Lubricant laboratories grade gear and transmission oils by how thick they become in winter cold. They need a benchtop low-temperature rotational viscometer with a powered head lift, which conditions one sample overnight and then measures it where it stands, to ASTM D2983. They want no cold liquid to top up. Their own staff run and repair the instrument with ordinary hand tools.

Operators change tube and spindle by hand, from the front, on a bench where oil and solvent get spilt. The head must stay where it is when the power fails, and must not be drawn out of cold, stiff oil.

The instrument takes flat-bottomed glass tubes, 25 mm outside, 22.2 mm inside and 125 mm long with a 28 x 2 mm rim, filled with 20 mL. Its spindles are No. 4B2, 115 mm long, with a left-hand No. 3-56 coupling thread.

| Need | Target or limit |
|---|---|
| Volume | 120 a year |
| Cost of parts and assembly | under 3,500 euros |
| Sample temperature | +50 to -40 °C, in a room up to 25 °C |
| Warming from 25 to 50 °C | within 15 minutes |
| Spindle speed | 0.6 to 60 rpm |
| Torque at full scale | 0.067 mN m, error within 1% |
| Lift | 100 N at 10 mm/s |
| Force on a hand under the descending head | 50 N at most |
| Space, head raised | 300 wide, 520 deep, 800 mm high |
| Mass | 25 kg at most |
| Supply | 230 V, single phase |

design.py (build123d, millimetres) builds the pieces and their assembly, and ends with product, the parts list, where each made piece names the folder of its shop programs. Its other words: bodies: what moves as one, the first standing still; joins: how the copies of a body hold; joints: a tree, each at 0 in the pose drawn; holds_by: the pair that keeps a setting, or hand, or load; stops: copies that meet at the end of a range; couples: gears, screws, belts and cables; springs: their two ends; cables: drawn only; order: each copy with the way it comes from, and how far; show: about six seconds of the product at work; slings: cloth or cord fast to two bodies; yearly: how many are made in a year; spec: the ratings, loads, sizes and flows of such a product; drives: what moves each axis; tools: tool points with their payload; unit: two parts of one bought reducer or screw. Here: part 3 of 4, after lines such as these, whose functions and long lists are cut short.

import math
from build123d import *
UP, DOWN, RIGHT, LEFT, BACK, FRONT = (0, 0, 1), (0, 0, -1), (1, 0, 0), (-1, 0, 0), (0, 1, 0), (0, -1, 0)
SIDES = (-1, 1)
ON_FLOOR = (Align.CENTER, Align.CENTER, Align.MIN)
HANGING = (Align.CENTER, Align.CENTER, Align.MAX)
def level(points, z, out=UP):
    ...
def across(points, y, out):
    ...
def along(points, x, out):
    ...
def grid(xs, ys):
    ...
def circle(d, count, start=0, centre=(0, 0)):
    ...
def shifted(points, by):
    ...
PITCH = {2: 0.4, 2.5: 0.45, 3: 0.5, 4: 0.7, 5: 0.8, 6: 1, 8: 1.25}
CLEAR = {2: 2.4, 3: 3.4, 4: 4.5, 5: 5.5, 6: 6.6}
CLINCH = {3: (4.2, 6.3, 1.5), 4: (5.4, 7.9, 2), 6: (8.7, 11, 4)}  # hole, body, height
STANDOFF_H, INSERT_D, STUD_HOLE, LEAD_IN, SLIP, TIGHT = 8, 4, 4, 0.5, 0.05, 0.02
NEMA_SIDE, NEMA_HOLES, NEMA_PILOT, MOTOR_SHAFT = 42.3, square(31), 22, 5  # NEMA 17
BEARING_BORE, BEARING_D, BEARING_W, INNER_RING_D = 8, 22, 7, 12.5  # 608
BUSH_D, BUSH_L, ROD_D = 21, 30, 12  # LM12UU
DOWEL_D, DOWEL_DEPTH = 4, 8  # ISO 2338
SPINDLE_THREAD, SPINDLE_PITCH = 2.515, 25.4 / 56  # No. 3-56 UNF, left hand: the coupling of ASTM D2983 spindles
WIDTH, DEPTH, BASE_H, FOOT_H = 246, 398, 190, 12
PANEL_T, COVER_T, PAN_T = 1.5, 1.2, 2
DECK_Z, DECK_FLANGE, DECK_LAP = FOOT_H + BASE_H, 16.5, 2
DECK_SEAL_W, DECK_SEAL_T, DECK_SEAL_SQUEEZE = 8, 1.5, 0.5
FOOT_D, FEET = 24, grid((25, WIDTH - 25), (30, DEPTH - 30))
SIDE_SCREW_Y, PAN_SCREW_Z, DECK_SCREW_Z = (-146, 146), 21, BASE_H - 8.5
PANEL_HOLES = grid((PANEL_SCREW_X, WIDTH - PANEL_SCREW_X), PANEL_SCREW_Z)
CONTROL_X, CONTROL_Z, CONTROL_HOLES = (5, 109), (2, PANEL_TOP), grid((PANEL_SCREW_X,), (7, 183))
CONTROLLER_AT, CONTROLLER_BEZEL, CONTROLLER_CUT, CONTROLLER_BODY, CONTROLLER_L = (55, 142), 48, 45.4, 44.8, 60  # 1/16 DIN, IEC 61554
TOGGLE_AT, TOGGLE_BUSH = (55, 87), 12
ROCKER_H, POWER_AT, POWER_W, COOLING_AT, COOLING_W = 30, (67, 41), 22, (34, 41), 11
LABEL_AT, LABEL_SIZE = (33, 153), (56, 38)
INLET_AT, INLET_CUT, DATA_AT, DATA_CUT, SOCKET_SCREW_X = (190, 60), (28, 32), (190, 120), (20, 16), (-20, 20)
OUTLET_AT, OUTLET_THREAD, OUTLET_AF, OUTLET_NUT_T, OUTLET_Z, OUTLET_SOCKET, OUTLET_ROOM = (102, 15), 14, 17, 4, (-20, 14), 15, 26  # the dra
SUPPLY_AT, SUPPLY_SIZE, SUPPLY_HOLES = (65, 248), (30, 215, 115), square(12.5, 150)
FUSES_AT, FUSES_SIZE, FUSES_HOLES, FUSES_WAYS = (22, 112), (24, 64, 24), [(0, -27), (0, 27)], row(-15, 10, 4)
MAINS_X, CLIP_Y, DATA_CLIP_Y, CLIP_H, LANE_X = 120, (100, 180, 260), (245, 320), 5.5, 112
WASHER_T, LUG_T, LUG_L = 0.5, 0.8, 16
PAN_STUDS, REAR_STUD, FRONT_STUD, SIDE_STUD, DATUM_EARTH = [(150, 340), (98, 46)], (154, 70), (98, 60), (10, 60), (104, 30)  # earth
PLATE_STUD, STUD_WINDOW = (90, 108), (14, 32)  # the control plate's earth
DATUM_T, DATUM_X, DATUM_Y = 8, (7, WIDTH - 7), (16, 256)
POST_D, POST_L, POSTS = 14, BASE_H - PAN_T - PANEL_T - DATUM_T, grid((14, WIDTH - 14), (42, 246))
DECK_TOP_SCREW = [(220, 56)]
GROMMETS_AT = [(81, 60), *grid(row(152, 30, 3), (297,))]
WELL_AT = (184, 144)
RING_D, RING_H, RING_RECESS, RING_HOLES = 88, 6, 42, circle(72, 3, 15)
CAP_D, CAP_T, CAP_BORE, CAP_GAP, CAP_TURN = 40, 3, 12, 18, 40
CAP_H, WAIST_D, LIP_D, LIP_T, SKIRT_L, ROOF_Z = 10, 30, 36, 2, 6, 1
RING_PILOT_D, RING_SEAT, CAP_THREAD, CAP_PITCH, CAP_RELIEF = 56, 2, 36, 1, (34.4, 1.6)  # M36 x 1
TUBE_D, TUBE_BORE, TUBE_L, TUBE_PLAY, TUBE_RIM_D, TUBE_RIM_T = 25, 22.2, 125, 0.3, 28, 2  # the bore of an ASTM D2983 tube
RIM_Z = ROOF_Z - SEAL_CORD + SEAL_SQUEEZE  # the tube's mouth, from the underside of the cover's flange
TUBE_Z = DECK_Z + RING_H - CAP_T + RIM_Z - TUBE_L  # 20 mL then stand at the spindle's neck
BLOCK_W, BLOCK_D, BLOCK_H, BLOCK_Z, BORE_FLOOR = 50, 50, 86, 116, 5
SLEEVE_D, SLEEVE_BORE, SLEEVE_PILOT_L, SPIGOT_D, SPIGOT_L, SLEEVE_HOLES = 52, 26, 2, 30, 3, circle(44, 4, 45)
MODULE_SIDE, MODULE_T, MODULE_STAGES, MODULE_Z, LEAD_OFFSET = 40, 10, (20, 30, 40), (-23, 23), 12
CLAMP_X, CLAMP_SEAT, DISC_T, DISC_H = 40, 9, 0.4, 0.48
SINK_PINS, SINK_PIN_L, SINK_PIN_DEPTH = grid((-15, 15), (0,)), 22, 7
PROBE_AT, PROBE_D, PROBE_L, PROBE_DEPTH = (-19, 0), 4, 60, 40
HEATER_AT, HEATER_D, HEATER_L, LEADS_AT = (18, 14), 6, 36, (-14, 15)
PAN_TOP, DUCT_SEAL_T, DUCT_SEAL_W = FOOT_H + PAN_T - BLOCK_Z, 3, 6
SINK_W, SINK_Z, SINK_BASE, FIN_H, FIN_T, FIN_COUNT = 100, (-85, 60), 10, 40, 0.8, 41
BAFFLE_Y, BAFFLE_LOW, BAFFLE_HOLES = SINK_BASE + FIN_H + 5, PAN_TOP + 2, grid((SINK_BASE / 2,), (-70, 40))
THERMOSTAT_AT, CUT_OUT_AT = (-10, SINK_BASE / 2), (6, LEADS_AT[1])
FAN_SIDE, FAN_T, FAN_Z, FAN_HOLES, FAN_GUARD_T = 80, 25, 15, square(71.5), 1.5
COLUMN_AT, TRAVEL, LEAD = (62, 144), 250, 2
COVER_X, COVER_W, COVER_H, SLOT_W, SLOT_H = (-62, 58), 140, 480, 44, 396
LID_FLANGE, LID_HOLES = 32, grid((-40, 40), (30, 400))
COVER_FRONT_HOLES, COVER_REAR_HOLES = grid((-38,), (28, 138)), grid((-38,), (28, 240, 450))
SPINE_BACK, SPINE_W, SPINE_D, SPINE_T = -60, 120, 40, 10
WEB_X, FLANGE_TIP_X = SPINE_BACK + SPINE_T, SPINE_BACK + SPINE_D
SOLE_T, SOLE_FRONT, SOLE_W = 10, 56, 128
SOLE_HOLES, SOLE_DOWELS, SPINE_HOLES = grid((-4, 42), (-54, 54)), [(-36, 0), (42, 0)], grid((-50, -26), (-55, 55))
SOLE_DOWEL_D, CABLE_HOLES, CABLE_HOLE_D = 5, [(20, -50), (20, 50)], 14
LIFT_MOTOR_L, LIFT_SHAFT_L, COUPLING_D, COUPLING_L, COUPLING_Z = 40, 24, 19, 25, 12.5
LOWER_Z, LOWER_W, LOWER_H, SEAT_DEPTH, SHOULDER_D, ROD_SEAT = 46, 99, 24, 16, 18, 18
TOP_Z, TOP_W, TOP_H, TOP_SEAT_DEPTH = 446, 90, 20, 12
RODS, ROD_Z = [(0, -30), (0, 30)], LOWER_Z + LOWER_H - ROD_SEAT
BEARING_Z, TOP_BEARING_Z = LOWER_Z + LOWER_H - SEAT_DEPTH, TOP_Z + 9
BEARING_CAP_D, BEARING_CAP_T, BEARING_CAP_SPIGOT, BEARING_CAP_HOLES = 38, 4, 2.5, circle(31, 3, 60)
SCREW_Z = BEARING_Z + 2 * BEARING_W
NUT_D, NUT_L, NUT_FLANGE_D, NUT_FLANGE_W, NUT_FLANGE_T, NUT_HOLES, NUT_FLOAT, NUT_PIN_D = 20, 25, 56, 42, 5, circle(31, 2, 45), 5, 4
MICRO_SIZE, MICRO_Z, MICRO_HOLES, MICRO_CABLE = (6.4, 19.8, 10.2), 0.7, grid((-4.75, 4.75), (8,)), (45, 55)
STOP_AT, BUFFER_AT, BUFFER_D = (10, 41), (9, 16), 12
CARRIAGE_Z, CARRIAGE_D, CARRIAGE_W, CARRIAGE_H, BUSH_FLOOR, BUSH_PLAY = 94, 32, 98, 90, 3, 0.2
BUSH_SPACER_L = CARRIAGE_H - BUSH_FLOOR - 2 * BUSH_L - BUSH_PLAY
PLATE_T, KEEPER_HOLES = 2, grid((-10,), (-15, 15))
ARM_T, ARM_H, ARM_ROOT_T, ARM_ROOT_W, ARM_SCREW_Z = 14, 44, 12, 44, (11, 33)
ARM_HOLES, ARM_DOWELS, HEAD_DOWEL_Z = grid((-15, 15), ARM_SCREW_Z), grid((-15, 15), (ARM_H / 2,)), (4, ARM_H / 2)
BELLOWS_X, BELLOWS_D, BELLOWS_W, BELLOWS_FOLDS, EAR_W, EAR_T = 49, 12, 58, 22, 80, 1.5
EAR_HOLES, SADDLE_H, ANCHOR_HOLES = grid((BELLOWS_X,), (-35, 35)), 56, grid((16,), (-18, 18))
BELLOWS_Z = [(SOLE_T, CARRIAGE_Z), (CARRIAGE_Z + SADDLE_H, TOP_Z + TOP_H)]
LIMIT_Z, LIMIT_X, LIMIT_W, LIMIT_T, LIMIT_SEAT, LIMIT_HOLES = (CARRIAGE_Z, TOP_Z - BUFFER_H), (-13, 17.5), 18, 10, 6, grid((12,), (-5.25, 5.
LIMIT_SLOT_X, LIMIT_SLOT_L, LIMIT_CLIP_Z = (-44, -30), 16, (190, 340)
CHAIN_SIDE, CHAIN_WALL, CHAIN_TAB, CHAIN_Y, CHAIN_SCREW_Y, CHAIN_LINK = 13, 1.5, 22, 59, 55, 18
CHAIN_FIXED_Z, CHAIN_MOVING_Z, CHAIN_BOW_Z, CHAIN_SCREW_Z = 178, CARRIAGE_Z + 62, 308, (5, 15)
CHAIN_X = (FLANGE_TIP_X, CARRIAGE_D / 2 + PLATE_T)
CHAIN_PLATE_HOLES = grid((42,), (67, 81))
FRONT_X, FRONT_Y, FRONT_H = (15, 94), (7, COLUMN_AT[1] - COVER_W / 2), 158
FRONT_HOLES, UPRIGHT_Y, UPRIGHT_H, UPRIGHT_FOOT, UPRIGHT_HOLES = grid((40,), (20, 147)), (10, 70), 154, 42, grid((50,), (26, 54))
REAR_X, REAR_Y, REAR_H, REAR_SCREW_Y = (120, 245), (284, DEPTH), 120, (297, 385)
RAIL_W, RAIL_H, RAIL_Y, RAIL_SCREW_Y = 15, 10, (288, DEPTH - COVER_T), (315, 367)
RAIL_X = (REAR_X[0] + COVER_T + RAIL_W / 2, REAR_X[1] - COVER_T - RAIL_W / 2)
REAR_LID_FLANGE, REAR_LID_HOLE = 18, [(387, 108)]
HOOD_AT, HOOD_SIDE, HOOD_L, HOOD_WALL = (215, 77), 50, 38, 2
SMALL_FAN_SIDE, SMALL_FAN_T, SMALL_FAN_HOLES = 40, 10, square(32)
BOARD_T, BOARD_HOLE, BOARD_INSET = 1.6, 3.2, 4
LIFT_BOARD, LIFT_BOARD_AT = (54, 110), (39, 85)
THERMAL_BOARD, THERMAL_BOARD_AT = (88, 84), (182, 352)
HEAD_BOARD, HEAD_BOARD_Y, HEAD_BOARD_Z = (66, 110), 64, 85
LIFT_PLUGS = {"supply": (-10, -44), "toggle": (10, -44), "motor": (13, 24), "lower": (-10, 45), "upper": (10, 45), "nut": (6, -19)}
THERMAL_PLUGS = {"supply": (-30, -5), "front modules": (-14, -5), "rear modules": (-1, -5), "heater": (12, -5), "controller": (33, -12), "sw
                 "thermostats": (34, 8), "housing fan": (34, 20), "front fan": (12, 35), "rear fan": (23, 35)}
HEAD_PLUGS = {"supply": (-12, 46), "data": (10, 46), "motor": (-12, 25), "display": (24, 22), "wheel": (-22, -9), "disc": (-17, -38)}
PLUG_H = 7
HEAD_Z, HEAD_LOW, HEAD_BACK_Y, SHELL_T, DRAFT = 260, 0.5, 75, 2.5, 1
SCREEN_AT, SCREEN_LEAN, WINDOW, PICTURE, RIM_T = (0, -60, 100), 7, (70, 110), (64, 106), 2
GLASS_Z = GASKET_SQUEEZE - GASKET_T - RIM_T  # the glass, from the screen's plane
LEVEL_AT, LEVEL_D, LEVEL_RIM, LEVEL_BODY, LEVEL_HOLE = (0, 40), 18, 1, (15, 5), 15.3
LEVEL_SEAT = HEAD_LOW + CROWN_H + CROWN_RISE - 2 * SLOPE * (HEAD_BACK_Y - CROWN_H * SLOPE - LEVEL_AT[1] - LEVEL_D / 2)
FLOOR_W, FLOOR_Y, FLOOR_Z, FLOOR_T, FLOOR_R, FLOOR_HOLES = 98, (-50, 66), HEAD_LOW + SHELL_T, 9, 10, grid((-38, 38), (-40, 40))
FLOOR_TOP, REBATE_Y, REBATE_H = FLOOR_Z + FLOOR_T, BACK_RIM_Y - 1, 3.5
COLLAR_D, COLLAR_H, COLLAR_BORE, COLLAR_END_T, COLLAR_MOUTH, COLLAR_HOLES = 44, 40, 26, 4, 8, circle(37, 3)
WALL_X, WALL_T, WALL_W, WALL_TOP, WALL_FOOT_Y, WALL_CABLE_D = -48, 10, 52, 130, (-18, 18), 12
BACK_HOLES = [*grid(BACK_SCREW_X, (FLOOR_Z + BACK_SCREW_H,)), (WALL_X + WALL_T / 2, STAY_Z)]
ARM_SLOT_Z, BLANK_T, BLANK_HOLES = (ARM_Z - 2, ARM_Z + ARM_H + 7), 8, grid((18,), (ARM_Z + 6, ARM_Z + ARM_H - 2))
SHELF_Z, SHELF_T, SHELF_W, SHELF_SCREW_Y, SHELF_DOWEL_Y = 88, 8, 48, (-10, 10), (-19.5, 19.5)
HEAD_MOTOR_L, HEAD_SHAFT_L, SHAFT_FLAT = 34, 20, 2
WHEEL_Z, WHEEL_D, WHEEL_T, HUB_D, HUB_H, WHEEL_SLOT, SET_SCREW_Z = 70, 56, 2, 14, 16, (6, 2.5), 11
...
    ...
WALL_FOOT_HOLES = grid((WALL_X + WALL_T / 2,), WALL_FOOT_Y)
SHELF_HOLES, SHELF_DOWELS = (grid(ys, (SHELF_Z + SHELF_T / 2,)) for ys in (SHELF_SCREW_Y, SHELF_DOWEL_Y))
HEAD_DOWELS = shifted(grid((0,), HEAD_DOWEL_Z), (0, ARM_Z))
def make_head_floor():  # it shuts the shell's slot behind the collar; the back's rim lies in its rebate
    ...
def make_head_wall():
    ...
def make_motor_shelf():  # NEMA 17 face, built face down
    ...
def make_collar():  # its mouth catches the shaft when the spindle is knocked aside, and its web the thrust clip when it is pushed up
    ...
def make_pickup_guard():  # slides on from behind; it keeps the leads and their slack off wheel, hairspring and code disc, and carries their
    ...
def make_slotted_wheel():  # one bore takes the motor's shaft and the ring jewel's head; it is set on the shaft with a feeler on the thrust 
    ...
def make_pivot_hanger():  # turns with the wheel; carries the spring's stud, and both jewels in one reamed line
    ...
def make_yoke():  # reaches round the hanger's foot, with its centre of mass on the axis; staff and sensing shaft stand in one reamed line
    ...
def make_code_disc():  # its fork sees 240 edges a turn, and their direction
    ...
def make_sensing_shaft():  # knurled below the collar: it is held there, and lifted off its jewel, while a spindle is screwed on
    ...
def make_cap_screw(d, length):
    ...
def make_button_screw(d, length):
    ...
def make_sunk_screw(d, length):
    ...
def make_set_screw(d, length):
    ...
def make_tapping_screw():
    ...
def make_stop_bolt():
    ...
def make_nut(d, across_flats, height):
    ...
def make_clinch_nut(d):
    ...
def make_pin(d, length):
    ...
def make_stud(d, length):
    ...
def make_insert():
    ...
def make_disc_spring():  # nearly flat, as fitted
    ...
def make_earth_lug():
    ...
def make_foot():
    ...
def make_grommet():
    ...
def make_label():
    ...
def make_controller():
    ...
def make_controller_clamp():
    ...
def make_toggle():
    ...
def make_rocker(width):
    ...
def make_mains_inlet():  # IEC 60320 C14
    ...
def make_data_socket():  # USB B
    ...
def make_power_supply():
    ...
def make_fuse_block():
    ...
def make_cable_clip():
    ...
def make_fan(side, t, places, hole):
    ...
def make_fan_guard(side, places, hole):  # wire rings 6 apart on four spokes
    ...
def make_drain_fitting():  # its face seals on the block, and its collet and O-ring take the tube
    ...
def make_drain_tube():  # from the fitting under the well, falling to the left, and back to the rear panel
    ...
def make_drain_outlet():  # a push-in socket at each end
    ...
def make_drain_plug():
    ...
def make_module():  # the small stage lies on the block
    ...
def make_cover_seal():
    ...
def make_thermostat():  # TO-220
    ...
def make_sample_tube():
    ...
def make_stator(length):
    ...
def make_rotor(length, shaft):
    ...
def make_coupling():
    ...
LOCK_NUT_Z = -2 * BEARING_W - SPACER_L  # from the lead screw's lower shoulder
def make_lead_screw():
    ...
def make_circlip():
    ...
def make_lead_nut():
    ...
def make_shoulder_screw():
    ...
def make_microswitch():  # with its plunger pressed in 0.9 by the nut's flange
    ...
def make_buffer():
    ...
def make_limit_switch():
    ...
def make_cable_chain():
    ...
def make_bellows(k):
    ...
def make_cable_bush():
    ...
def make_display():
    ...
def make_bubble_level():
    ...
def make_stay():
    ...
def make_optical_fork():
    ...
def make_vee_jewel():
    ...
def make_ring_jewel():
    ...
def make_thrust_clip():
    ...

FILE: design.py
def make_pivot_staff():
    seat_z, shoulder = YOKE_Z + YOKE_H - POINT_Z, WHEEL_Z - BRIDGE_T - END_SHAKE - POINT_Z
    with BuildPart() as staff:
        turned([(0, 0), (STAFF_D, 3), (STAFF_D, seat_z), (STAFF_SHOULDER_D, seat_z), (STAFF_SHOULDER_D, shoulder), (PIVOT_D, shoulder), (PIVOT_D, shoulder + PIVOT_L), (0, shoulder + PIVOT_L)])
    return staff.part


def spiral(offset):
    """Points along the hairspring's strip, from the collet to the stud."""
    start, steps = COLLET_D / 2 - SPRING_T, 16 * SPRING_TURNS
    return [Vector(start + offset + (STUD_X - start) * k / steps, 0).rotate(Axis.Z, -360 * k / 16) for k in range(steps + 1)]


def make_hairspring():
    inner, outer = spiral(-SPRING_T / 2), spiral(SPRING_T / 2)
    with BuildPart() as spring:
        with BuildSketch():
            with BuildLine():
                for edge in (inner, outer):
                    for k in range(0, len(edge) - 2, 2):
                        ThreePointArc(*edge[k:k + 3])
                Line(inner[0], outer[0])
                Line(inner[-1], outer[-1])
            make_face()
        extrude(amount=SPRING_W)
        disc(COLLET_D, -1, SPRING_W + 1)
        disc(STAFF_SHOULDER_D, -1, SPRING_W + 1, Mode.SUBTRACT)
        with Locations((STUD_X, 0, -0.5)):
            Cylinder(STUD_D / 2, WHEEL_Z - SPRING_Z - 0.5, align=ON_FLOOR)
        with Locations((STUD_X, 0, WHEEL_Z - BRIDGE_T - SPRING_Z)):  # the stud's shoulder
            Cylinder(STUD_D / 2 + 0.4, 2, align=HANGING)
    return spring.part


def make_spindle():  # ASTM D2983 No. 4B2: measuring end 3.2 x 31 under the immersion neck, and an insulating stem over it
    tip = -SPINDLE_L
    with BuildPart() as spindle:
        turned([(0, tip), (3.2, tip), (3.2, tip + 31), (1.8, tip + 32), (1.8, tip + 36), (3.2, tip + 37), (3.2, tip + 45), (4.8, tip + 46), (4.8, -18), (COUPLING_NUT_D, -16),
                (COUPLING_NUT_D, 0), (SPINDLE_THREAD, 0), (SPINDLE_THREAD, -STUB_L - 2), (0, -STUB_L - 2)])
    return spindle.part


# Where the copies stand

def at(origin, places):
    return [origin * place for place in places]


def point(origin, *xyz):
    return tuple((origin * Pos(*xyz)).position)


def heading(degrees):
    return Vector(RIGHT).rotate(Axis.Z, degrees)


def panel_front(centre, y):
    return BASE * Plane((centre[0], y, centre[1]), x_dir=RIGHT, z_dir=FRONT).location


def panel_rear(centre, y=DEPTH, origin=BASE):
    return origin * Plane((centre[0], y, centre[1]), x_dir=LEFT, z_dir=BACK).location


def both_sides(z, x, out):
    """Places on both long sides of the base, x inside the outer face of the side panels."""
    return [side * place for side in SIDE_PANELS for place in along(grid(SIDE_SCREW_Y, (z,)), x, out)]


SIDE_PANELS = [BASE * Pos(0, DEPTH / 2, 0), BASE * Pos(WIDTH, DEPTH / 2, 0) * Rot(0, 0, 180)]
SINKS = [COOLER * Rot(0, 0, turn) * Pos(0, BLOCK_D / 2 + MODULE_T, 0) for turn in (0, 180)]
DATUM = DECK * Pos(0, 0, -PANEL_T)
WELL = DECK * Pos(*WELL_AT, 0)
LOWER, TOP = COLUMN * Pos(0, 0, LOWER_Z), COLUMN * Pos(0, 0, TOP_Z)
SHELF = HEAD * Pos(0, 0, SHELF_Z + SHELF_T) * Rot(180, 0, 0)
COVER = WELL * Pos(0, 0, RING_H - CAP_T) * Rot(0, 0, CAP_TURN)
ARM = CARRIAGE * Pos(CARRIAGE_D / 2, 0, 0)
WHEEL, YOKE = HEAD * Pos(0, 0, WHEEL_Z), HEAD * Pos(0, 0, YOKE_Z) * Rot(0, 0, YOKE_REST)
LIMITS = [COLUMN * Pos(0, -SPINE_W / 2, z) for z in LIMIT_Z]
BEARINGS = [COLUMN * Pos(0, 0, z) for z in (BEARING_Z, BEARING_Z + BEARING_W, TOP_BEARING_Z)]
BUSHINGS = [CARRIAGE * Pos(x, y, z) for z in (BUSH_FLOOR, BUSH_FLOOR + BUSH_L + BUSH_SPACER_L) for x, y in RODS]
RAILS = [DECK * Pos(x, RAIL_Y[1], RAIL_H / 2) * Rot(0, turn, 0) for x, turn in zip(RAIL_X, (180, 0))]
THERMOSTATS = [*(sink * Pos(*THERMOSTAT_AT, SINK_Z[1]) * Rot(0, 0, turn) for sink, turn in zip(SINKS, (0, 180))), COOLER * Pos(*CUT_OUT_AT, -BLOCK_H / 2) * Rot(180, 0, 0)]
SINK_FANS = [sink * Pos(0, BAFFLE_Y + PANEL_T, FAN_Z) * Rot(-90, 0, 0) for sink in SINKS]
HOUSING_FAN = panel_rear(HOOD_AT, DEPTH - COVER_T, DECK) * Rot(0, 180, 0)
# Clips: three for the mains cable, two on the supply for the data cable, two on the spine for the upper limit switch's lead, one on the spindle motor for the display's
CLIPS = [*at(BASE, level(grid((MAINS_X,), CLIP_Y), PAN_T) + level(grid(SUPPLY_AT[:1], DATA_CLIP_Y), PAN_T + SUPPLY_SIZE[2])),
         *(COLUMN * Plane((FLANGE_TIP_X, (SPINE_T - SPINE_W) / 2, z), x_dir=BACK, z_dir=RIGHT).location for z in LIMIT_CLIP_Z),
         HEAD * Plane((NEMA_SIDE / 2, 0, DISPLAY_LEAD_Z), x_dir=UP, z_dir=RIGHT).location]
CLAMPS = [place for sink in SINKS for place in at(sink, across(grid((CLAMP_X,), MODULE_Z), CLAMP_SEAT, BACK))]
MAIN_STUD, PAN_STUD = at(BASE, level(PAN_STUDS, 0))
PANEL_STUDS = [side * across([SIDE_STUD], DEPTH / 2 - PANEL_T, FRONT)[0] for side in SIDE_PANELS] + at(BASE, across([FRONT_STUD], 0, BACK) + across([REAR_STUD], DEPTH, FRONT))
CONTROL_STUD = BASE * across([PLATE_STUD], -PANEL_T, BACK)[0]
# Earth points, masked from the paint: the bare face, and the lugs on its toothed washer with their directions. The inlet's lug has a nut to itself.
EARTHS = [*((stud * Pos(0, 0, PANEL_T), lugs) for stud, lugs in zip(PANEL_STUDS, ({"left": RIGHT}, {"right": LEFT}, {"front": DOWN}, {"rear": DOWN}))),
          (PAN_STUD * Pos(0, 0, PAN_T), {"to front": FRONT, "to right": heading(-20), "to datum": BACK, "to plate": heading(215)}), (MAIN_STUD * Pos(0, 0, PAN_T), {"inlet": RIGHT}),
          (MAIN_STUD * Pos(0, 0, PAN_T + WASHER_T + LUG_T + 3.2), {"to supply": heading(200), "to rear": heading(70), "to left": heading(135)}),
          (CONTROL_STUD * Pos(0, 0, PANEL_T), {"plate": DOWN}), (DATUM * level([DATUM_EARTH], -DATUM_T, DOWN)[0], {"datum": BACK})]
LUGS = {name: Plane(point(face, 0, 0, WASHER_T + k * LUG_T), x_dir=way, z_dir=Plane(face).z_dir).location for face, lugs in EARTHS for k, (name, way) in enumerate(lugs.items())}
EARTH_TOPS = [face * Pos(0, 0, WASHER_T + len(lugs) * LUG_T) for face, lugs in EARTHS]
FUSE_FEET = shifted(FUSES_HOLES, FUSES_AT)
LIFT_PCB = DECK * Plane((FRONT_X[0] + COVER_T + STANDOFF_H, *LIFT_BOARD_AT), x_dir=BACK, z_dir=RIGHT).location
THERMAL_PCB = DECK * Pos(*THERMAL_BOARD_AT, STANDOFF_H - PANEL_T)
HEAD_PCB = HEAD * Plane((0, HEAD_BOARD_Y, HEAD_BOARD_Z), x_dir=RIGHT, z_dir=FRONT).location
DISPLAY = HEAD * SCREEN.location * Pos(0, 0, GLASS_Z)
BOARDS = {"Lift": (LIFT_PCB, LIFT_BOARD), "Thermal": (THERMAL_PCB, THERMAL_BOARD), "Head": (HEAD_PCB, HEAD_BOARD)}
SOCKET_HOLES = [hole for centre in (INLET_AT, DATA_AT) for hole in shifted(grid(SOCKET_SCREW_X, (0,)), centre)]
REAR_FEET = grid(REAR_SCREW_Y, (RAIL_H / 2,))

# Fasteners: standard and size, and their places. Medium thread lock goes on all that turns or shakes: the set screws, the bearing lock nut,
# the sensing shaft's nut, and the screws of hanger, lead nut, both motors, fans, sleeve, arm and head.
FASTENERS = {
    "Foot nut": ("CLINCH M6", at(BASE, level(FEET, PAN_T))),
    "Foot lock nut": ("ISO4035 M6", at(BASE, level(FEET, 0, DOWN))),
    "Pan nut": ("CLINCH M4", both_sides(PAN_SCREW_Z, PANEL_T + PAN_T, RIGHT) + at(BASE, level(FUSE_FEET, 0, DOWN))),
    "Pan screw": ("ISO7380 M4x8", both_sides(PAN_SCREW_Z, 0, LEFT)),

    "Post screw": ("ISO4762 M5x12", at(BASE, level(POSTS, 0, DOWN))),
    "Supply screw": ("ISO7380 M4x6", at(BASE, level(shifted(SUPPLY_HOLES, SUPPLY_AT), 0, DOWN))),
    "Fuse block screw": ("ISO7380 M4x10", at(BASE, level(FUSE_FEET, PAN_T + 5))),
    "Earth stud": ("STUD M4x15", [MAIN_STUD]),
    "Pan stud": ("STUD M4x10", [PAN_STUD]),
    "Panel stud": ("STUD M4x8", PANEL_STUDS),
    "Plate stud": ("STUD M4x8", [CONTROL_STUD]),
    "Earth nut": ("ISO4032 M4", EARTH_TOPS[:-1]),
    "Earth screw": ("ISO7380 M4x6", EARTH_TOPS[-1:]),
    "Left nut": ("CLINCH M3", both_sides(DECK_SCREW_Z, PANEL_T, RIGHT)[:2] + at(BASE, across(PANEL_HOLES[:2], 2 * PANEL_T, BACK) + across(PANEL_HOLES[:2], DEPTH - 2 * PANEL_T, FRONT))),
    "Right nut": ("CLINCH M3", both_sides(DECK_SCREW_Z, PANEL_T, RIGHT)[2:] + at(BASE, across(PANEL_HOLES[3:], 2 * PANEL_T, BACK) + across(PANEL_HOLES[2:], DEPTH - 2 * PANEL_T, FRONT))),
    "Front nut": ("CLINCH M3", at(BASE, across(CONTROL_HOLES, PANEL_T, BACK))),
    "Front stud": ("STUD M3x8", at(BASE, across(PANEL_HOLES[2:3], 0, BACK))),
    "Stud nut": ("ISO4032 M3", at(BASE, across(PANEL_HOLES[2:3], 2 * PANEL_T, BACK))),
    "Control screw": ("ISO7380 M3x6", at(BASE, across(CONTROL_HOLES, -PANEL_T, FRONT))),
    "Front screw": ("ISO7380 M3x8", at(BASE, across(PANEL_HOLES[:2], -PANEL_T, FRONT) + across(PANEL_HOLES[3:], 0, FRONT))),
    "Socket nut": ("CLINCH M3", at(BASE, across(SOCKET_HOLES, DEPTH - PANEL_T, FRONT))),
    "Socket screw": ("ISO7380 M3x8", at(BASE, across(SOCKET_HOLES, DEPTH + 2.5, BACK))),
    "Rear screw": ("ISO7380 M3x6", at(BASE, across(PANEL_HOLES, DEPTH, BACK))),
    "Deck screw": ("ISO7380 M3x6", both_sides(DECK_SCREW_Z, -PANEL_T, LEFT) + at(DECK, level(DECK_TOP_SCREW, WASHER_T))),
    "Datum screw": ("ISO10642 M5x16", at(DATUM, level(POSTS, 0))),
    "Sleeve screw": ("ISO10642 M4x50", at(DATUM, level(shifted(SLEEVE_HOLES, WELL_AT), -RING_SEAT))),
    "Ring screw": ("ISO10642 M3x12", at(WELL, level(RING_HOLES, RING_H))),
    "Clamp screw": ("ISO4762 M4x90", [p * Pos(0, 0, DISC_H) for p in CLAMPS]),
    "Baffle screw": ("ISO7380 M3x6", [p for sink in SINKS for side in SIDES for p in at(sink, along(BAFFLE_HOLES, side * (SINK_W / 2 + PANEL_T), (side, 0, 0)))]),
    "Fan nut": ("CLINCH M4", [p for sink in SINKS for p in at(sink, across(SINK_FAN_HOLES, BAFFLE_Y, FRONT))]),
    "Fan screw": ("ISO4762 M4x30", [p for sink in SINKS for p in at(sink, across(SINK_FAN_HOLES, BAFFLE_Y + PANEL_T + FAN_T + FAN_GUARD_T, BACK))]),
    "Thermostat screw": ("ISO7380 M3x6", [p * Pos(0, 0, 1.5) for p in THERMOSTATS]),
    "Column dowel": ("ISO2338 5x16", at(COLUMN, level(SOLE_DOWELS, -DATUM_T - 1))),
    "Column screw": ("ISO4762 M6x20", at(COLUMN, level(SOLE_HOLES, SOLE_T))),
    "Spine screw": ("ISO4762 M6x16", at(COLUMN, level(SPINE_HOLES, 6.5, DOWN))),
    "Block screw": ("ISO4762 M5x16", at(COLUMN, along(BLOCK_SCREW_HOLES, SPINE_BACK + 5.5, LEFT))),
    "Block dowel": ("ISO2338 4x16", at(COLUMN, along(BLOCK_DOWEL_HOLES, WEB_X + DOWEL_DEPTH, LEFT))),
    "Rod set screw": ("ISO4026 M4x8", [p for z in (ROD_Z + ROD_SEAT / 2, TOP_Z + TOP_H / 2) for p in at(COLUMN, along([(y, z) for _, y in RODS], ROD_D / 2 + 8, RIGHT))]),
    "Cap screw": ("ISO4762 M3x10", at(COLUMN, level(BEARING_CAP_HOLES, SCREW_Z + BEARING_CAP_SPIGOT + BEARING_CAP_T))),
    "Bearing lock nut": ("ISO4035 M8x1", at(COLUMN, level([(0, 0)], SCREW_Z + LOCK_NUT_Z, DOWN))),
    "Stop bolt": ("ISO4017 M6x30", at(COLUMN, level([STOP_AT], CARRIAGE_Z - 4))),
    "Stop nut": ("ISO4032 M6", at(LOWER, level([STOP_AT], LOWER_H))),
    "Lift motor screw": ("ISO4762 M3x8", at(COLUMN, level(NEMA_HOLES, 4))),
    "Microswitch screw": ("ISO4762 M2x16", at(CARRIAGE, along(MICRO_HOLES, -CARRIAGE_D / 2 - 2 * MICRO_SIZE[0], LEFT))),
    "Keeper screw": ("ISO7380 M3x6", at(CARRIAGE, level(KEEPER_HOLES, CARRIAGE_H + PLATE_T))),
    "Chain plate screw": ("ISO7380 M3x6", at(ARM, along(CHAIN_PLATE_HOLES, PLATE_T, RIGHT))),
    "Chain nut": ("CLINCH M3", at(COLUMN, along(CHAIN_HOLES[1], CARRIAGE_D / 2, LEFT))),
    "Fixed chain screw": ("ISO7380 M3x6", at(COLUMN, along(CHAIN_HOLES[0], CHAIN_X[0] + CHAIN_WALL, RIGHT))),
    "Moving chain screw": ("ISO7380 M3x6", at(COLUMN, along(CHAIN_HOLES[1], CHAIN_X[1] + CHAIN_WALL, RIGHT))),
    "Arm screw": ("ISO4762 M5x40", at(CARRIAGE, along(ARM_HOLES, -CARRIAGE_D / 2, LEFT))),
    "Arm dowel": ("ISO2338 4x16", at(ARM, along(ARM_DOWELS, DOWEL_DEPTH, LEFT))),
    "Head dowel": ("ISO2338 4x16", at(HEAD, along(HEAD_DOWELS, WALL_X - DOWEL_DEPTH, RIGHT))),
    "Shelf dowel": ("ISO2338 4x16", at(HEAD, along(SHELF_DOWELS, WALL_X + WALL_T + DOWEL_DEPTH, LEFT))),
    "Head screw": ("ISO4762 M5x60", at(ARM, along(grid((0,), ARM_SCREW_Z), 6, LEFT))),
    "Saddle screw": ("ISO4762 M3x40", at(CARRIAGE, across([(BELLOWS_X, ARM_H / 2)], -EAR_W / 2, FRONT))),
    "Anchor nut": ("CLINCH M3", at(TOP, level(EAR_HOLES, TOP_H + PLATE_T))),
    "Anchor screw": ("ISO7380 M3x6", at(TOP, level(ANCHOR_HOLES, TOP_H + PLATE_T))),
    "Fixed bellows screw": ("ISO7380 M3x6", at(COLUMN, level(EAR_HOLES, BELLOWS_Z[0][0] + EAR_T) + level(EAR_HOLES, BELLOWS_Z[1][1] - EAR_T, DOWN))),
    "Moving bellows screw": ("ISO7380 M3x6", at(CARRIAGE, level(EAR_HOLES, -EAR_T, DOWN) + level(EAR_HOLES, SADDLE_H + EAR_T))),
    "Limit nut": ("CLINCH M3", [p for limit in LIMITS for p in at(limit, across(LIMIT_HOLES, -PLATE_T, FRONT))]),
    "Limit screw": ("ISO4762 M3x10", [p for limit in LIMITS for p in at(limit, across(LIMIT_HOLES, LIMIT_SEAT, BACK))]),
    "Switch plate screw": ("ISO7380 M3x6", at(COLUMN, across(SWITCH_PLATE_HOLES, -SPINE_W / 2 - PLATE_T, FRONT))),
    "Lid screw": ("ISO7380 M4x8", at(COLUMN, along(LID_HOLES, SPINE_BACK - COVER_T, LEFT))),
    "Lid nut": ("CLINCH M3", at(COLUMN, across(COVER_FRONT_HOLES, 2 * COVER_T - COVER_W / 2, BACK) + across(COVER_REAR_HOLES, COVER_W / 2 - 2 * COVER_T, FRONT))),
    "Cover screw": ("ISO7380 M3x6", at(COLUMN, across(COVER_FRONT_HOLES, -COVER_W / 2, FRONT) + across(COVER_REAR_HOLES, COVER_W / 2, BACK))),
    "Bracket nut": ("CLINCH M3", at(DECK, along(FRONT_HOLES, FRONT_X[0] + COVER_T + PANEL_T, RIGHT))),
    "Bracket foot screw": ("ISO7380 M4x10", at(DECK, level(UPRIGHT_HOLES, PANEL_T))),
    "Front housing screw": ("ISO7380 M3x6", at(DECK, along(FRONT_HOLES, FRONT_X[0], LEFT))),
    "Rail screw": ("ISO7380 M3x8", at(DATUM, level(grid(RAIL_X, RAIL_SCREW_Y), 0, DOWN))),
    "Rear housing screw": ("ISO7380 M3x6", at(DECK, along(REAR_FEET + REAR_LID_HOLE, REAR_X[0], LEFT) + along(REAR_FEET, REAR_X[1], RIGHT))),
    "Rear lid nut": ("CLINCH M3", at(DECK, along(REAR_LID_HOLE, REAR_X[0] + 2 * COVER_T, RIGHT))),
    "Rear lid screw": ("ISO7380 M3x6", at(DECK, across(grid(RAIL_X, (RAIL_H / 2,)), DEPTH, BACK))),
    "Hood screw": ("TAPPING 2.9x19", at(DECK, across(shifted(SMALL_FAN_HOLES, HOOD_AT), DEPTH - COVER_T - SMALL_FAN_T - FAN_GUARD_T, FRONT))),
    **{f"{name} standoff": ("STANDOFF M3x8", at(place, level(board_holes(size), -STANDOFF_H))) for name, (place, size) in BOARDS.items() if name != "Head"},
    **{f"{name} board screw": ("ISO7380 M3x6", at(place, level(board_holes(size), BOARD_T))) for name, (place, size) in BOARDS.items()},
    "Insert": ("INSERT M3x4", at(HEAD, BOARD_BOSSES)),
    "Display insert": ("INSERT M3x4", at(HEAD, DISPLAY_BOSSES)),
    "Display screw": ("ISO7380 M3x6", [HEAD * boss * Pos(0, 0, BOARD_T) for boss in DISPLAY_BOSSES]),
    "Shell screw": ("ISO7380 M3x8", at(HEAD, level(FLOOR_HOLES, HEAD_LOW, DOWN))),
    "Slot cover screw": ("ISO7380 M3x16", at(HEAD, along(BLANK_HOLES, WALL_X - BLANK_T, LEFT))),
    "Back screw": ("ISO7380 M3x8", at(HEAD, BACK_SEATS[:2])),
    "Stay screw": ("ISO7380 M3x8", at(HEAD, BACK_SEATS[2:])),
    "Collar screw": ("ISO4762 M3x16", at(HEAD, level(COLLAR_HOLES, FLOOR_TOP))),
    "Guard screw": ("ISO7380 M3x8", at(HEAD, level(GUARD_HOLES, FLOOR_TOP + GUARD_LUG[1]))),
    "Wall screw": ("ISO10642 M4x16", at(HEAD, level(WALL_FOOT_HOLES, FLOOR_Z, DOWN))),
    "Shelf screw": ("ISO4762 M4x12", at(HEAD, along(SHELF_HOLES, WALL_X + 4.5, LEFT))),
    "Fork screw": ("ISO4762 M3x8", at(HEAD, along(grid(FORK_SCREW_Y, FORK_Z), WALL_X + WALL_T + 2.5, RIGHT))),
    "Head motor screw": ("ISO4762 M3x8", at(SHELF, level(NEMA_HOLES, 4))),
    "Wheel set screw": ("ISO4026 M3x5", at(WHEEL, across([(0, SET_SCREW_Z)], -HUB_D / 2, FRONT))),
    "Hanger screw": ("ISO4762 M2x6", at(WHEEL, level(HANGER_HOLES, WHEEL_T))),
    "Shaft nut": ("ISO4032 M2.5", at(YOKE, level([(0, 0)], YOKE_LUG))),
}


def make_fastener(name):
    standard, size = name.rsplit(" ", 1)
    d, length = (float(v) for v in (size.lstrip("M") + "x0").split("x")[:2])
    return {
        "ISO4762": lambda: make_cap_screw(d, length), "ISO7380": lambda: make_button_screw(d, length), "ISO10642": lambda: make_sunk_screw(d, length),
        "ISO4026": lambda: make_set_screw(d, length), "ISO4017": make_stop_bolt, "TAPPING": make_tapping_screw, "ISO2338": lambda: make_pin(d, length),
        "ISO4032": lambda: make_nut(d, *{2.5: (5, 2), 3: (5.5, 2.4), 4: (7, 3.2), 6: (10, 5.2)}[d]), "ISO4035": lambda: make_nut(d, *{6: (10, 3), 8: (13, 4)}[d]),
        "CLINCH": lambda: make_clinch_nut(d), "STUD": lambda: make_stud(d, length),
        "STANDOFF": lambda: sleeve_of(CLINCH[d][0], d, length), "INSERT": make_insert,
    }[standard]()


def fitted(piece):
    name, places = FASTENERS[piece]
    return at_each(places, make_fastener(name))


def at_each(places, part):
    return [place * part for place in places]


if __name__ == "__main__":
    assembly = Compound(children=[
        BASE * make_floor_pan(),  # Floor pan-1
        *at_each(SIDE_PANELS, make_side_panel()),  # Side panel
        BASE * make_front_panel(),  # Front panel-1
        BASE * make_control_plate(),  # Control plate-1
        BASE * Pos(0, DEPTH, 0) * make_rear_panel(),  # Rear panel-1
        DECK * make_deck(),  # Deck-1
        DECK * Pos(*DECK_TOP_SCREW[0], 0) * sleeve_of(7, 3.2, WASHER_T),  # Deck washer-1
        *at_each(at(DATUM, level(grid((WIDTH / 2,), (DECK_SEAL_W / 2 - PANEL_T, DEPTH + PANEL_T - DECK_SEAL_W / 2)), 0)), make_deck_seal()),  # Deck seal
        *at_each(level(FEET, 0), make_foot()),  # Levelling foot
        *at_each(at(BASE, level(POSTS, PAN_T)), make_post()),  # Post
        DATUM * make_datum_plate(),  # Datum plate-1
        *at_each(at(DECK, level(GROMMETS_AT, 0)), make_grommet()),  # Grommet
        BASE * Pos(WIDTH, *LABEL_AT) * make_label(),  # Rating label-1
        panel_front(CONTROLLER_AT, -PANEL_T) * make_controller(),  # Temperature controller-1
        panel_front(CONTROLLER_AT, PANEL_T) * make_controller_clamp(),  # Controller clamp-1
        panel_front(TOGGLE_AT, PANEL_T + WASHER_T) * make_toggle(),  # Lift switch-1
        panel_front(TOGGLE_AT, PANEL_T + WASHER_T) * sleeve_of(18, TOGGLE_BUSH + 0.2, WASHER_T),  # Toggle washer-1
        panel_front(TOGGLE_AT, -PANEL_T) * make_nut(TOGGLE_BUSH, 14, 2.5),  # Toggle nut-1
        panel_front(POWER_AT, -PANEL_T) * make_rocker(POWER_W),  # Power switch-1
        panel_front(COOLING_AT, -PANEL_T) * make_rocker(COOLING_W),  # Cooling switch-1
        panel_rear(INLET_AT) * make_mains_inlet(),  # Mains inlet-1
        panel_rear(DATA_AT) * make_data_socket(),  # Data socket-1
        BASE * Pos(*SUPPLY_AT, PAN_T) * make_power_supply(),  # Power supply-1
        BASE * Pos(*FUSES_AT, PAN_T) * make_fuse_block(),  # Fuse block-1
        *at_each(CLIPS, make_cable_clip()),  # Cable clip
        *at_each(LUGS.values(), make_earth_lug()),  # Earth lug
        *at_each([face for face, _ in EARTHS], sleeve_of(8, 4.3, WASHER_T)),  # Earth washer
        panel_rear(OUTLET_AT) * make_drain_outlet(),  # Drain outlet-1
        panel_rear(OUTLET_AT, DEPTH - PANEL_T - OUTLET_NUT_T) * make_nut(OUTLET_THREAD, OUTLET_AF, OUTLET_NUT_T),  # Outlet nut-1
        panel_rear(OUTLET_AT, DEPTH + OUTLET_Z[1]) * make_drain_plug(),  # Drain plug-1
        *at_each([sink * Pos(0, 0, PAN_TOP) for sink in SINKS], make_duct_seal()),  # Duct seal
        COOLER * make_cold_block(),  # Cold block-1
        COOLER * Pos(0, 0, BLOCK_H / 2) * make_well_sleeve(),  # Well sleeve-1
        WELL * make_well_ring(),  # Well ring-1
        Pos(*WELL_AT, TUBE_Z) * make_sample_tube(),  # Sample tube-1
        COVER * make_tube_cover(),  # Tube cover-1
        COVER * Pos(0, 0, (ROOF_Z + RIM_Z) / 2) * make_cover_seal(),  # Cover seal-1
        COVER * Pos(0, 0, RIM_Z - TUBE_RIM_T) * make_rim_nut(),  # Rim nut-1
        COOLER * Pos(*PROBE_AT, PROBE_DEPTH - PROBE_L - BLOCK_H / 2) * make_pin(PROBE_D, PROBE_L),  # PT100 probe-1
        COOLER * Pos(*HEATER_AT, -BLOCK_H / 2) * make_pin(HEATER_D, HEATER_L),  # Cartridge heater-1
        COOLER * Pos(0, 0, -BLOCK_H / 2) * make_drain_fitting(),  # Drain fitting-1
        make_drain_tube(),  # Drain tube-1
        *at_each([p for sink in SINKS for p in at(sink, across(SINK_PINS, -MODULE_T - SINK_PIN_DEPTH + 0.5, BACK))], make_pin(DOWEL_D, SINK_PIN_L)),  # Sink pin
        *at_each([sink * Pos(0, 0, z) for sink in SINKS for z in MODULE_Z], make_module()),  # Peltier module
        *at_each([sink * Pos(0, -MODULE_T, 0) for sink in SINKS], make_module_gasket()),  # Module gasket
        *at_each([COOLER * Rot(0, 0, turn) for turn in (180, 0)], make_side_foam()),  # Side foam
        COOLER * Pos(0, 0, -BLOCK_H / 2) * make_bottom_foam(),  # Bottom foam-1
        *at_each(SINKS, make_heat_sink()),  # Heat sink
        *at_each(CLAMPS, make_disc_spring()),  # Clamp washer
        *at_each(SINKS, make_air_baffle()),  # Air baffle
        *at_each([sink * Pos(0, BAFFLE_Y, SINK_Z[0]) for sink in SINKS], make_fin_seal()),  # Fin seal
        *at_each(SINK_FANS, make_fan(FAN_SIDE, FAN_T, FAN_HOLES, CLEAR[4])),  # Sink fan
        *at_each([fan * Pos(0, 0, FAN_T) for fan in SINK_FANS], make_fan_guard(FAN_SIDE, FAN_HOLES, CLEAR[4])),  # Sink fan guard
        *at_each(THERMOSTATS, make_thermostat()),  # Thermostat
        COLUMN * make_column_foot(),  # Column foot-1
        COLUMN * make_spine(),  # Spine-1
        LOWER * make_lower_block(),  # Lower block-1
        TOP * make_top_block(),  # Top block-1
        COLUMN * make_stator(LIFT_MOTOR_L),  # Lift motor stator-1
        COLUMN * make_rotor(LIFT_MOTOR_L, LIFT_SHAFT_L),  # Lift motor rotor-1
        COLUMN * Pos(0, 0, COUPLING_Z) * make_coupling(),  # Coupling-1
        COLUMN * Pos(0, 0, SCREW_Z) * make_lead_screw(),  # Lead screw-1
        *at_each(BEARINGS, sleeve_of(INNER_RING_D, BEARING_BORE, BEARING_W)),  # Bearing inner ring
        *at_each(BEARINGS, sleeve_of(BEARING_D, INNER_RING_D + 0.1, BEARING_W)),  # Bearing outer ring
        BEARINGS[2] * Pos(0, 0, BEARING_W) * make_circlip(),  # Circlip-1
        COLUMN * Pos(0, 0, SCREW_Z) * make_bearing_cap(),  # Bearing cap-1
        COLUMN * Pos(0, 0, SCREW_Z + LOCK_NUT_Z) * make_bearing_spacer(),  # Bearing spacer-1
        *at_each(at(COLUMN, level(RODS, ROD_Z)), make_pin(ROD_D, TOP_Z + TOP_H - ROD_Z)),  # Guide rod
        TOP * Pos(*BUFFER_AT, 0) * make_buffer(),  # Buffer-1
        *at_each(LIMITS, make_switch_plate()),  # Switch plate
        *at_each(LIMITS, make_limit_switch()),  # Limit switch
        COLUMN * make_cable_chain(),  # Cable chain-1
        COLUMN * make_column_lid(),  # Column lid-1
        COLUMN * make_column_cover(),  # Column cover-1
        COLUMN * Pos(0, 0, BELLOWS_Z[0][0]) * make_bellows(0),  # Lower bellows-1
        COLUMN * Pos(0, 0, BELLOWS_Z[1][0]) * make_bellows(1),  # Upper bellows-1
        TOP * Pos(0, 0, TOP_H) * make_bellows_anchor(),  # Bellows anchor-1
        CARRIAGE * make_bellows_saddle(),  # Bellows saddle-1
        *at_each(at(COLUMN, level(CABLE_HOLES, SOLE_T)), make_cable_bush()),  # Cable bush
        CARRIAGE * make_carriage(),  # Carriage-1
        *at_each(BUSHINGS, sleeve_of(BUSH_D, ROD_D + 0.04, BUSH_L)),  # Linear bushing
        *at_each(at(CARRIAGE, level(RODS, BUSH_FLOOR + BUSH_L)), make_bushing_spacer()),  # Bushing spacer
        CARRIAGE * Pos(0, 0, CARRIAGE_H) * make_bushing_keeper(),  # Bushing keeper-1
        CARRIAGE * make_lead_nut(),  # Lead nut-1
        *at_each(at(CARRIAGE, level(NUT_HOLES, 0)), make_shoulder_screw()),  # Nut screw
        *at_each([CARRIAGE * Pos(-CARRIAGE_D / 2 - k * MICRO_SIZE[0], 0, 0) for k in (0, 1)], make_microswitch()),  # Nut switch
        ARM * make_chain_plate(),  # Chain plate-1
        ARM * make_arm(),  # Arm-1
        DECK * make_front_housing(),  # Front housing-1
        DECK * make_board_bracket(),  # Board bracket-1
        LIFT_PCB * make_lift_board(),  # Lift board-1
        DECK * make_rear_housing(),  # Rear housing-1
        DECK * make_rear_lid(),  # Rear lid-1
        *at_each(RAILS, make_housing_rail()),  # Housing rail
        THERMAL_PCB * make_thermal_board(),  # Thermal board-1
        panel_rear(HOOD_AT, origin=DECK) * make_fan_hood(),  # Fan hood-1
        HOUSING_FAN * make_fan(SMALL_FAN_SIDE, SMALL_FAN_T, SMALL_FAN_HOLES, CLEAR[3]),  # Housing fan-1
        HOUSING_FAN * Pos(0, 0, SMALL_FAN_T) * make_fan_guard(SMALL_FAN_SIDE, SMALL_FAN_HOLES, CLEAR[3]),  # Housing fan guard-1
        HEAD * make_head_shell(),  # Head shell-1
        HEAD * SCREEN.location * Pos(0, 0, -RIM_T) * make_display_gasket(),  # Display gasket-1

        DISPLAY * make_display(),  # Touch display-1
        HEAD * Pos(*LEVEL_AT, LEVEL_SEAT) * make_bubble_level(),  # Bubble level-1
        HEAD * Pos(WALL_X, 0, 0) * make_slot_cover(),  # Slot cover-1
        HEAD * make_head_back(),  # Head back-1
        HEAD * across(BACK_HOLES[2:], WALL_W / 2, BACK)[0] * make_stay(),  # Stay-1
        HEAD_PCB * make_head_board(),  # Head board-1
        HEAD * Pos(0, 0, FLOOR_Z) * make_head_floor(),  # Head floor-1
        HEAD * Pos(0, 0, FLOOR_Z) * make_collar(),  # Collar-1
        HEAD * Pos(WALL_X, 0, 0) * make_head_wall(),  # Head wall-1
        *at_each([HEAD * Pos(WALL_X + WALL_T, 0, z) for z in FORK_Z], make_optical_fork()),  # Optical fork
        HEAD * make_pickup_guard(),  # Pickup guard-1
        SHELF * make_motor_shelf(),  # Motor shelf-1
        SHELF * make_stator(HEAD_MOTOR_L),  # Spindle motor stator-1
        SHELF * make_rotor(HEAD_MOTOR_L, HEAD_SHAFT_L),  # Spindle motor rotor-1
        WHEEL * make_slotted_wheel(),  # Slotted wheel-1
        WHEEL * make_ring_jewel(),  # Ring jewel-1
        WHEEL * make_pivot_hanger(),  # Pivot hanger-1
        HEAD * Pos(0, 0, HANGER_FOOT_Z[1]) * make_vee_jewel(),  # Vee jewel-1
        HEAD * Pos(0, 0, SPRING_Z) * make_hairspring(),  # Hairspring-1
        HEAD * Pos(0, 0, POINT_Z) * make_pivot_staff(),  # Pivot staff-1
        YOKE * make_yoke(),  # Yoke-1
        YOKE * make_code_disc(),  # Code disc-1
        HEAD * Pos(0, 0, SPINDLE_TOP) * make_sensing_shaft(),  # Sensing shaft-1
        HEAD * Pos(0, 0, THRUST_Z) * make_thrust_clip(),  # Thrust clip-1
        HEAD * Pos(0, 0, SPINDLE_TOP) * make_spindle(),  # Spindle-1
        *fitted("Foot nut"),  # Foot nut
        *fitted("Foot lock nut"),  # Foot lock nut
        *fitted("Pan nut"),  # Pan nut
        *fitted("Pan screw"),  # Pan screw
        *fitted("Post screw"),  # Post screw
        *fitted("Supply screw"),  # Supply screw
        *fitted("Fuse block screw"),  # Fuse block screw
        *fitted("Earth stud"),  # Earth stud
        *fitted("Pan stud"),  # Pan stud
        *fitted("Panel stud"),  # Panel stud
        *fitted("Plate stud"),  # Plate stud
        *fitted("Earth nut"),  # Earth nut
        *fitted("Earth screw"),  # Earth screw
        *fitted("Left nut"),  # Left nut
        *fitted("Right nut"),  # Right nut
        *fitted("Front nut"),  # Front nut
        *fitted("Front stud"),  # Front stud
        *fitted("Stud nut"),  # Stud nut
        *fitted("Control screw"),  # Control screw
        *fitted("Front screw"),  # Front screw
        *fitted("Socket nut"),  # Socket nut
        *fitted("Socket screw"),  # Socket screw
        *fitted("Rear screw"),  # Rear screw
        *fitted("Deck screw"),  # Deck screw
        *fitted("Datum screw"),  # Datum screw
        *fitted("Sleeve screw"),  # Sleeve screw
        *fitted("Ring screw"),  # Ring screw
        *fitted("Clamp screw"),  # Clamp screw
        *fitted("Baffle screw"),  # Baffle screw
        *fitted("Fan nut"),  # Fan nut
        *fitted("Fan screw"),  # Fan screw
        *fitted("Thermostat screw"),  # Thermostat screw
        *fitted("Column dowel"),  # Column dowel
        *fitted("Column screw"),  # Column screw
        *fitted("Spine screw"),  # Spine screw
        *fitted("Block screw"),  # Block screw
        *fitted("Block dowel"),  # Block dowel
        *fitted("Rod set screw"),  # Rod set screw
        *fitted("Cap screw"),  # Cap screw
        *fitted("Bearing lock nut"),  # Bearing lock nut
        *fitted("Stop bolt"),  # Stop bolt
        *fitted("Stop nut"),  # Stop nut
        *fitted("Lift motor screw"),  # Lift motor screw
        *fitted("Microswitch screw"),  # Microswitch screw
        *fitted("Keeper screw"),  # Keeper screw
        *fitted("Chain plate screw"),  # Chain plate screw
        *fitted("Chain nut"),  # Chain nut
        *fitted("Fixed chain screw"),  # Fixed chain screw
        *fitted("Moving chain screw"),  # Moving chain screw
        *fitted("Arm screw"),  # Arm screw
        *fitted("Arm dowel"),  # Arm dowel
        *fitted("Head dowel"),  # Head dowel
        *fitted("Shelf dowel"),  # Shelf dowel
        *fitted("Head screw"),  # Head screw
        *fitted("Saddle screw"),  # Saddle screw
        *fitted("Anchor nut"),  # Anchor nut
        *fitted("Anchor screw"),  # Anchor screw
        *fitted("Fixed bellows screw"),  # Fixed bellows screw
        *fitted("Moving bellows screw"),  # Moving bellows screw
        *fitted("Limit nut"),  # Limit nut
        *fitted("Limit screw"),  # Limit screw
        *fitted("Switch plate screw"),  # Switch plate screw
        *fitted("Lid screw"),  # Lid screw
        *fitted("Lid nut"),  # Lid nut
        *fitted("Cover screw"),  # Cover screw
        *fitted("Bracket nut"),  # Bracket nut
        *fitted("Bracket foot screw"),  # Bracket foot screw
        *fitted("Front housing screw"),  # Front housing screw
        *fitted("Rail screw"),  # Rail screw
        *fitted("Rear housing screw"),  # Rear housing screw
        *fitted("Rear lid nut"),  # Rear lid nut
        *fitted("Rear lid screw"),  # Rear lid screw
        *fitted("Hood screw"),  # Hood screw
        *fitted("Lift standoff"),  # Lift standoff
        *fitted("Thermal standoff"),  # Thermal standoff
        *fitted("Lift board screw"),  # Lift board screw
        *fitted("Thermal board screw"),  # Thermal board screw
        *fitted("Head board screw"),  # Head board screw
        *fitted("Insert"),  # Insert
        *fitted("Display insert"),  # Display insert
        *fitted("Display screw"),  # Display screw
        *fitted("Shell screw"),  # Shell screw
        *fitted("Slot cover screw"),  # Slot cover screw
        *fitted("Back screw"),  # Back screw
        *fitted("Stay screw"),  # Stay screw
        *fitted("Collar screw"),  # Collar screw
        *fitted("Guard screw"),  # Guard screw
        *fitted("Wall screw"),  # Wall screw
        *fitted("Shelf screw"),  # Shelf screw
        *fitted("Fork screw"),  # Fork screw
        *fitted("Head motor screw"),  # Head motor screw
        *fitted("Wheel set screw"),  # Wheel set screw
        *fitted("Hanger screw"),  # Hanger screw
        *fitted("Shaft nut"),  # Shaft nut
    ])


def copies(piece, *numbers):
    return [f"{piece}-{n}" for n in numbers or range(1, len(FASTENERS[piece][1]) + 1)]


def joined(names, other, how):
    return [[name, other, how] for name in names]


def put(names, way=None, travel=30, **more):
    names = [names if names[0] == "@" or names[-1].isdigit() else names + "-1"] if isinstance(names, str) else names
    return {"put": names, **({"from": list(way), "travel": travel} if way else {}), **more}


def driven(piece, *numbers, backward=False):
    """Steps that bring fasteners in along their own axes, one step for each direction."""
    name, places = FASTENERS[piece]
    length, steps = float((name + "x8").split("x")[1]), {}
    for n in numbers or range(1, len(places) + 1):
        way = Plane(places[n - 1]).z_dir * (-1 if backward else 1)
        steps.setdefault(tuple(round(v, 4) + 0 for v in way), []).append(f"{piece}-{n}")
    return [put(names, way, length + 4) for way, names in steps.items()]


def earthed(k):
    """Steps that lay washer and lugs on the k-th earth point, and tighten them."""
    face, lugs = EARTHS[k - 1]
    way = [round(v) for v in Plane(face).z_dir]
    return [put(f"Earth washer-{k}", way, 16), *(put(f"Earth lug-{list(LUGS).index(name) + 1}", way, 16) for name in lugs),
            *(driven("Earth nut", k) if k < len(EARTHS) else driven("Earth screw"))]


def group(name, *steps):
    return {"group": name, "steps": [s for step in steps for s in (step if isinstance(step, list) else [step])]}


def made(piece, material, finish, **more):
    return {piece: {"folder": piece.lower().replace(" ", "_"), "material": material, "finish": finish, **more}}


def bought(piece, name, finish, grams, material=None, **more):
    return {piece: {"bought": name, "finish": finish, "grams": grams, **({"material": material} if material else {}), **more}}


def thread(male, d, start, end, pitch=None):
    return {"male": male, "d": d, "pitch": pitch or PITCH[d], "from": list(start), "to": list(end)}


def coupling_thread(male, length):
    return {**thread(male, SPINDLE_THREAD, (0, 0, 0), (0, 0, -length), round(SPINDLE_PITCH, 3)), "left": True}


def laid(d, path, body="frame"):
    """Points and directions along a path whose corners are rounded to over three diameters."""
    path = [Vector(p) for p in path]
    ways = [(b - a).normalized() for a, b in zip(path, path[1:])]
    stations = [(path[0], ways[0])]
    for corner, before, after in zip(path[1:], ways, ways[1:]):
        reach = 3.2 * d * math.tan(math.radians(before.get_angle(after)) / 2)
        stations += [(corner - before * reach, before), (corner + after * reach, after)]
    return [[body, [round(v, 1) for v in p], [round(v, 3) for v in way]] for p, way in stations + [(path[-1], ways[-1])]]


def cable(d, colour, *path, body="frame"):
    return {"d": d, "finish": f"{colour} rubber", "through": laid(d, path, body)}


def plug(board, place, stand_off):
    """The last two points of a cable that ends on a board's plug."""
    return point(board, *place, stand_off), point(board, *place, BOARD_T + PLUG_H)


def terminal(k, y):
    """The way to the supply's k-th terminal from y."""
    x, z = SUPPLY_AT[0] - 7, FOOT_H + PAN_T + 14 + 10.8 * k
    return (x, y, z), (x, SUPPLY_AT[1] - SUPPLY_SIZE[1] / 2 + 16, z)


def lead(d, colour, name, pin, grommet, slot, *start):
    """A single lead of the cooling unit: out to the left, back to its grommet, and up to its pin on the thermal board."""
    (_, y, z), offset = start[-1], circle(8.4, 6)[slot]
    lane = LANE_X + 2 * math.copysign(1, y - WELL_AT[1])
    return cable(d, colour, *start, (lane, y, z), (lane, GROMMETS_AT[grommet][1] + offset[1], z), *to_thermal_board(name, grommet, offset, z, pin))


def link(d, colour, one, other):
    """A short loop to the left, between two terminals that lie in series."""
    return cable(d, colour, one, (LANE_X + 6, *one[1:]), (LANE_X + 6, *other[1:]), other)


def module_end(side, k, way):
    return point(COOLER, -MODULE_SIDE / 2, side * (BLOCK_D / 2 + MODULE_T - 1.5), MODULE_Z[k] + way * LEAD_OFFSET)


def under_block(place, z):
    return point(COOLER, *place, -BLOCK_H / 2), point(COOLER, *place, z)


def cut_out_end(side, z):
    """A lead of the block's thermostat, down through the foam."""
    y, top = LEADS_AT[1] + 2.5 * side, -BLOCK_H / 2 - 3.5
    return [point(COOLER, *p) for p in ((CUT_OUT_AT[0] - 14, y, top), (LEADS_AT[0], y, top), (LEADS_AT[0], y, z))]


def fused(way, z):
    x, y = FUSES_AT[0], FUSES_AT[1] + FUSES_WAYS[way]
    return (x, y, FOOT_H + PAN_T + FUSES_SIZE[2]), (x, y, z)


def lug(name):
    return point(LUGS[name], LUG_L, 0, 3), point(LUGS[name], LUG_L + 12, 0, 3)


def bond(name, *between):
    return cable(2.5, EARTH_COLOUR, *lug("to " + name), *between, *lug(name)[::-1])


def to_lift_board(name, slot, z):
    x, y = [*circle(8.4, 5, -54, GROMMETS_AT[0]), GROMMETS_AT[0]][slot]
    near, end = plug(LIFT_PCB, LIFT_PLUGS[name], 24)
    return (x, y, z), (x, y, near[2]), near, end


def to_thermal_board(name, grommet, offset, z, pin=0):
    x, y = shifted([offset], GROMMETS_AT[grommet])[0]
    near, end = plug(THERMAL_PCB, shifted([THERMAL_PLUGS[name]], (pin, 0))[0], 42)
    return (x, y, z), (x, y, near[2]), near, end


def up_the_column(x, y):
    """Up through the deck and the fixed leg of the chain, x and y off their middles."""
    fixed, (hole_x, hole_y) = CHAIN_X[0] + CHAIN_SIDE / 2, CABLE_HOLES[1]
    return [point(COLUMN, a + x, b + y, z) for a, b, z in ((hole_x, hole_y, -45), (hole_x, hole_y, 18), (fixed, CHAIN_Y, 60), (fixed, CHAIN_Y, CHAIN_BOW_Z))]


def head_cable(name, colour, side, *start):
    """Round the chain, along the top of the arm, through the head's wall and the guard's clip, and to the head board."""
    d, aside, moving, top = FEED_D, FEED_APART / 2 * side, CHAIN_X[1] + CHAIN_SIDE / 2, HEAD_Z + FEED_Z - DECK_Z
    near, end = plug(HEAD_PCB, HEAD_PLUGS[name], 22)
    z, y, turn = DECK_Z + top, COLUMN_AT[1] + aside, WELL_AT[0] + FEED_X - aside
    high = [point(COLUMN, moving, CHAIN_Y + aside, CHAIN_MOVING_Z + CHAIN_TAB), point(COLUMN, moving + aside, CHAIN_Y + aside, top), (COLUMN_AT[0] + moving + aside, y, z), (turn, y, z), (turn, near[1], z), near, end]
    return {"d": d, "finish": f"{colour} rubber", "through": laid(d, [*start, *up_the_column(0, aside)]) + laid(d, high, "head")}


def nut_cable():
    """From the lift board round the chain, and through the carriage to the two switches on its back."""
    d, aside, (y, z) = 2, 3.3, MICRO_CABLE
    x, back = CHAIN_X[1] + CHAIN_SIDE / 2 + aside, -CARRIAGE_D / 2 - 7
    low = [*to_lift_board("nut", 5, 171)[::-1], (96, 84, 171), (96, 170, 157), *up_the_column(-aside, 0)]
    high = [(x, CHAIN_Y, CHAIN_MOVING_Z + CHAIN_TAB - CARRIAGE_Z), (x, CHAIN_Y, z), (x, y, z), (back, y, z), (back, 0, z), (back, 0, MICRO_Z + MICRO_SIZE[2])]
    return {"d": d, "finish": "black rubber", "through": laid(d, low) + laid(d, [point(CARRIAGE, *p) for p in high], "head")}


def clipped(k, y=0):
    """A point on the axis of the k-th cable clip."""
    return point(CLIPS[k - 1], 0, y, CLIP_H)


def limit_cable(name, z, y, slot):
    start = point(COLUMN, LIMIT_X[1], (LIMIT_T - SPINE_W) / 2, z)
    x = start[0] + (12 if name == "lower" else 16)
    along_spine = [(x, start[1], start[2] - 30), clipped(7, 25), clipped(6, -25), (x, start[1], DECK_Z + LIMIT_Z[0] + 30)] if name == "upper" else []
    return cable(3, "black", start, (x, start[1], start[2]), *along_spine, (x, start[1], 246), (82, y, 222), (82, y, 181), *to_lift_board(name, slot, 181))


def fork_cable(name, z):
    """From a fork through its clip, along the outside of the guard, and to the head board."""
    ends = [point(HEAD, FORK_LEAD_X, y, z + FORK_LEAD_RISE) for y in (3.5, GUARD_SIDE / 2 + 5)]
    return cable(FORK_LEAD_D, "grey", *ends, *plug(HEAD_PCB, HEAD_PLUGS[name], 18), body="head")


STEEL, STAINLESS, ALUMINIUM, ACETAL = "steel DC01", "stainless steel 304", "aluminium 6061-T6", "acetal (POM)"
GREY, FRONT_PAINT, PLATE_PAINT = "#b9bab7 paint", "#d3d5df paint", "#232326 paint"
WHITE, DARK_GREY, BLACK, EARTH_COLOUR, VIOLET = "#d9d9d8 plastic", "#4c4d4f plastic", "#1c1c1e plastic", "#9acd32", "#7a4fa3"
NEMA_THREADS = [thread(False, 3, (x, y, 0), (x, y, -5)) for x, y in NEMA_HOLES]
LIFT_MOTOR, SPINDLE_MOTOR = "stepper motor NEMA 17 x 40, 0.4 N m, 1.2 A", "stepper motor NEMA 17 x 34, 0.9 degree, 0.2 N m, 0.6 A"
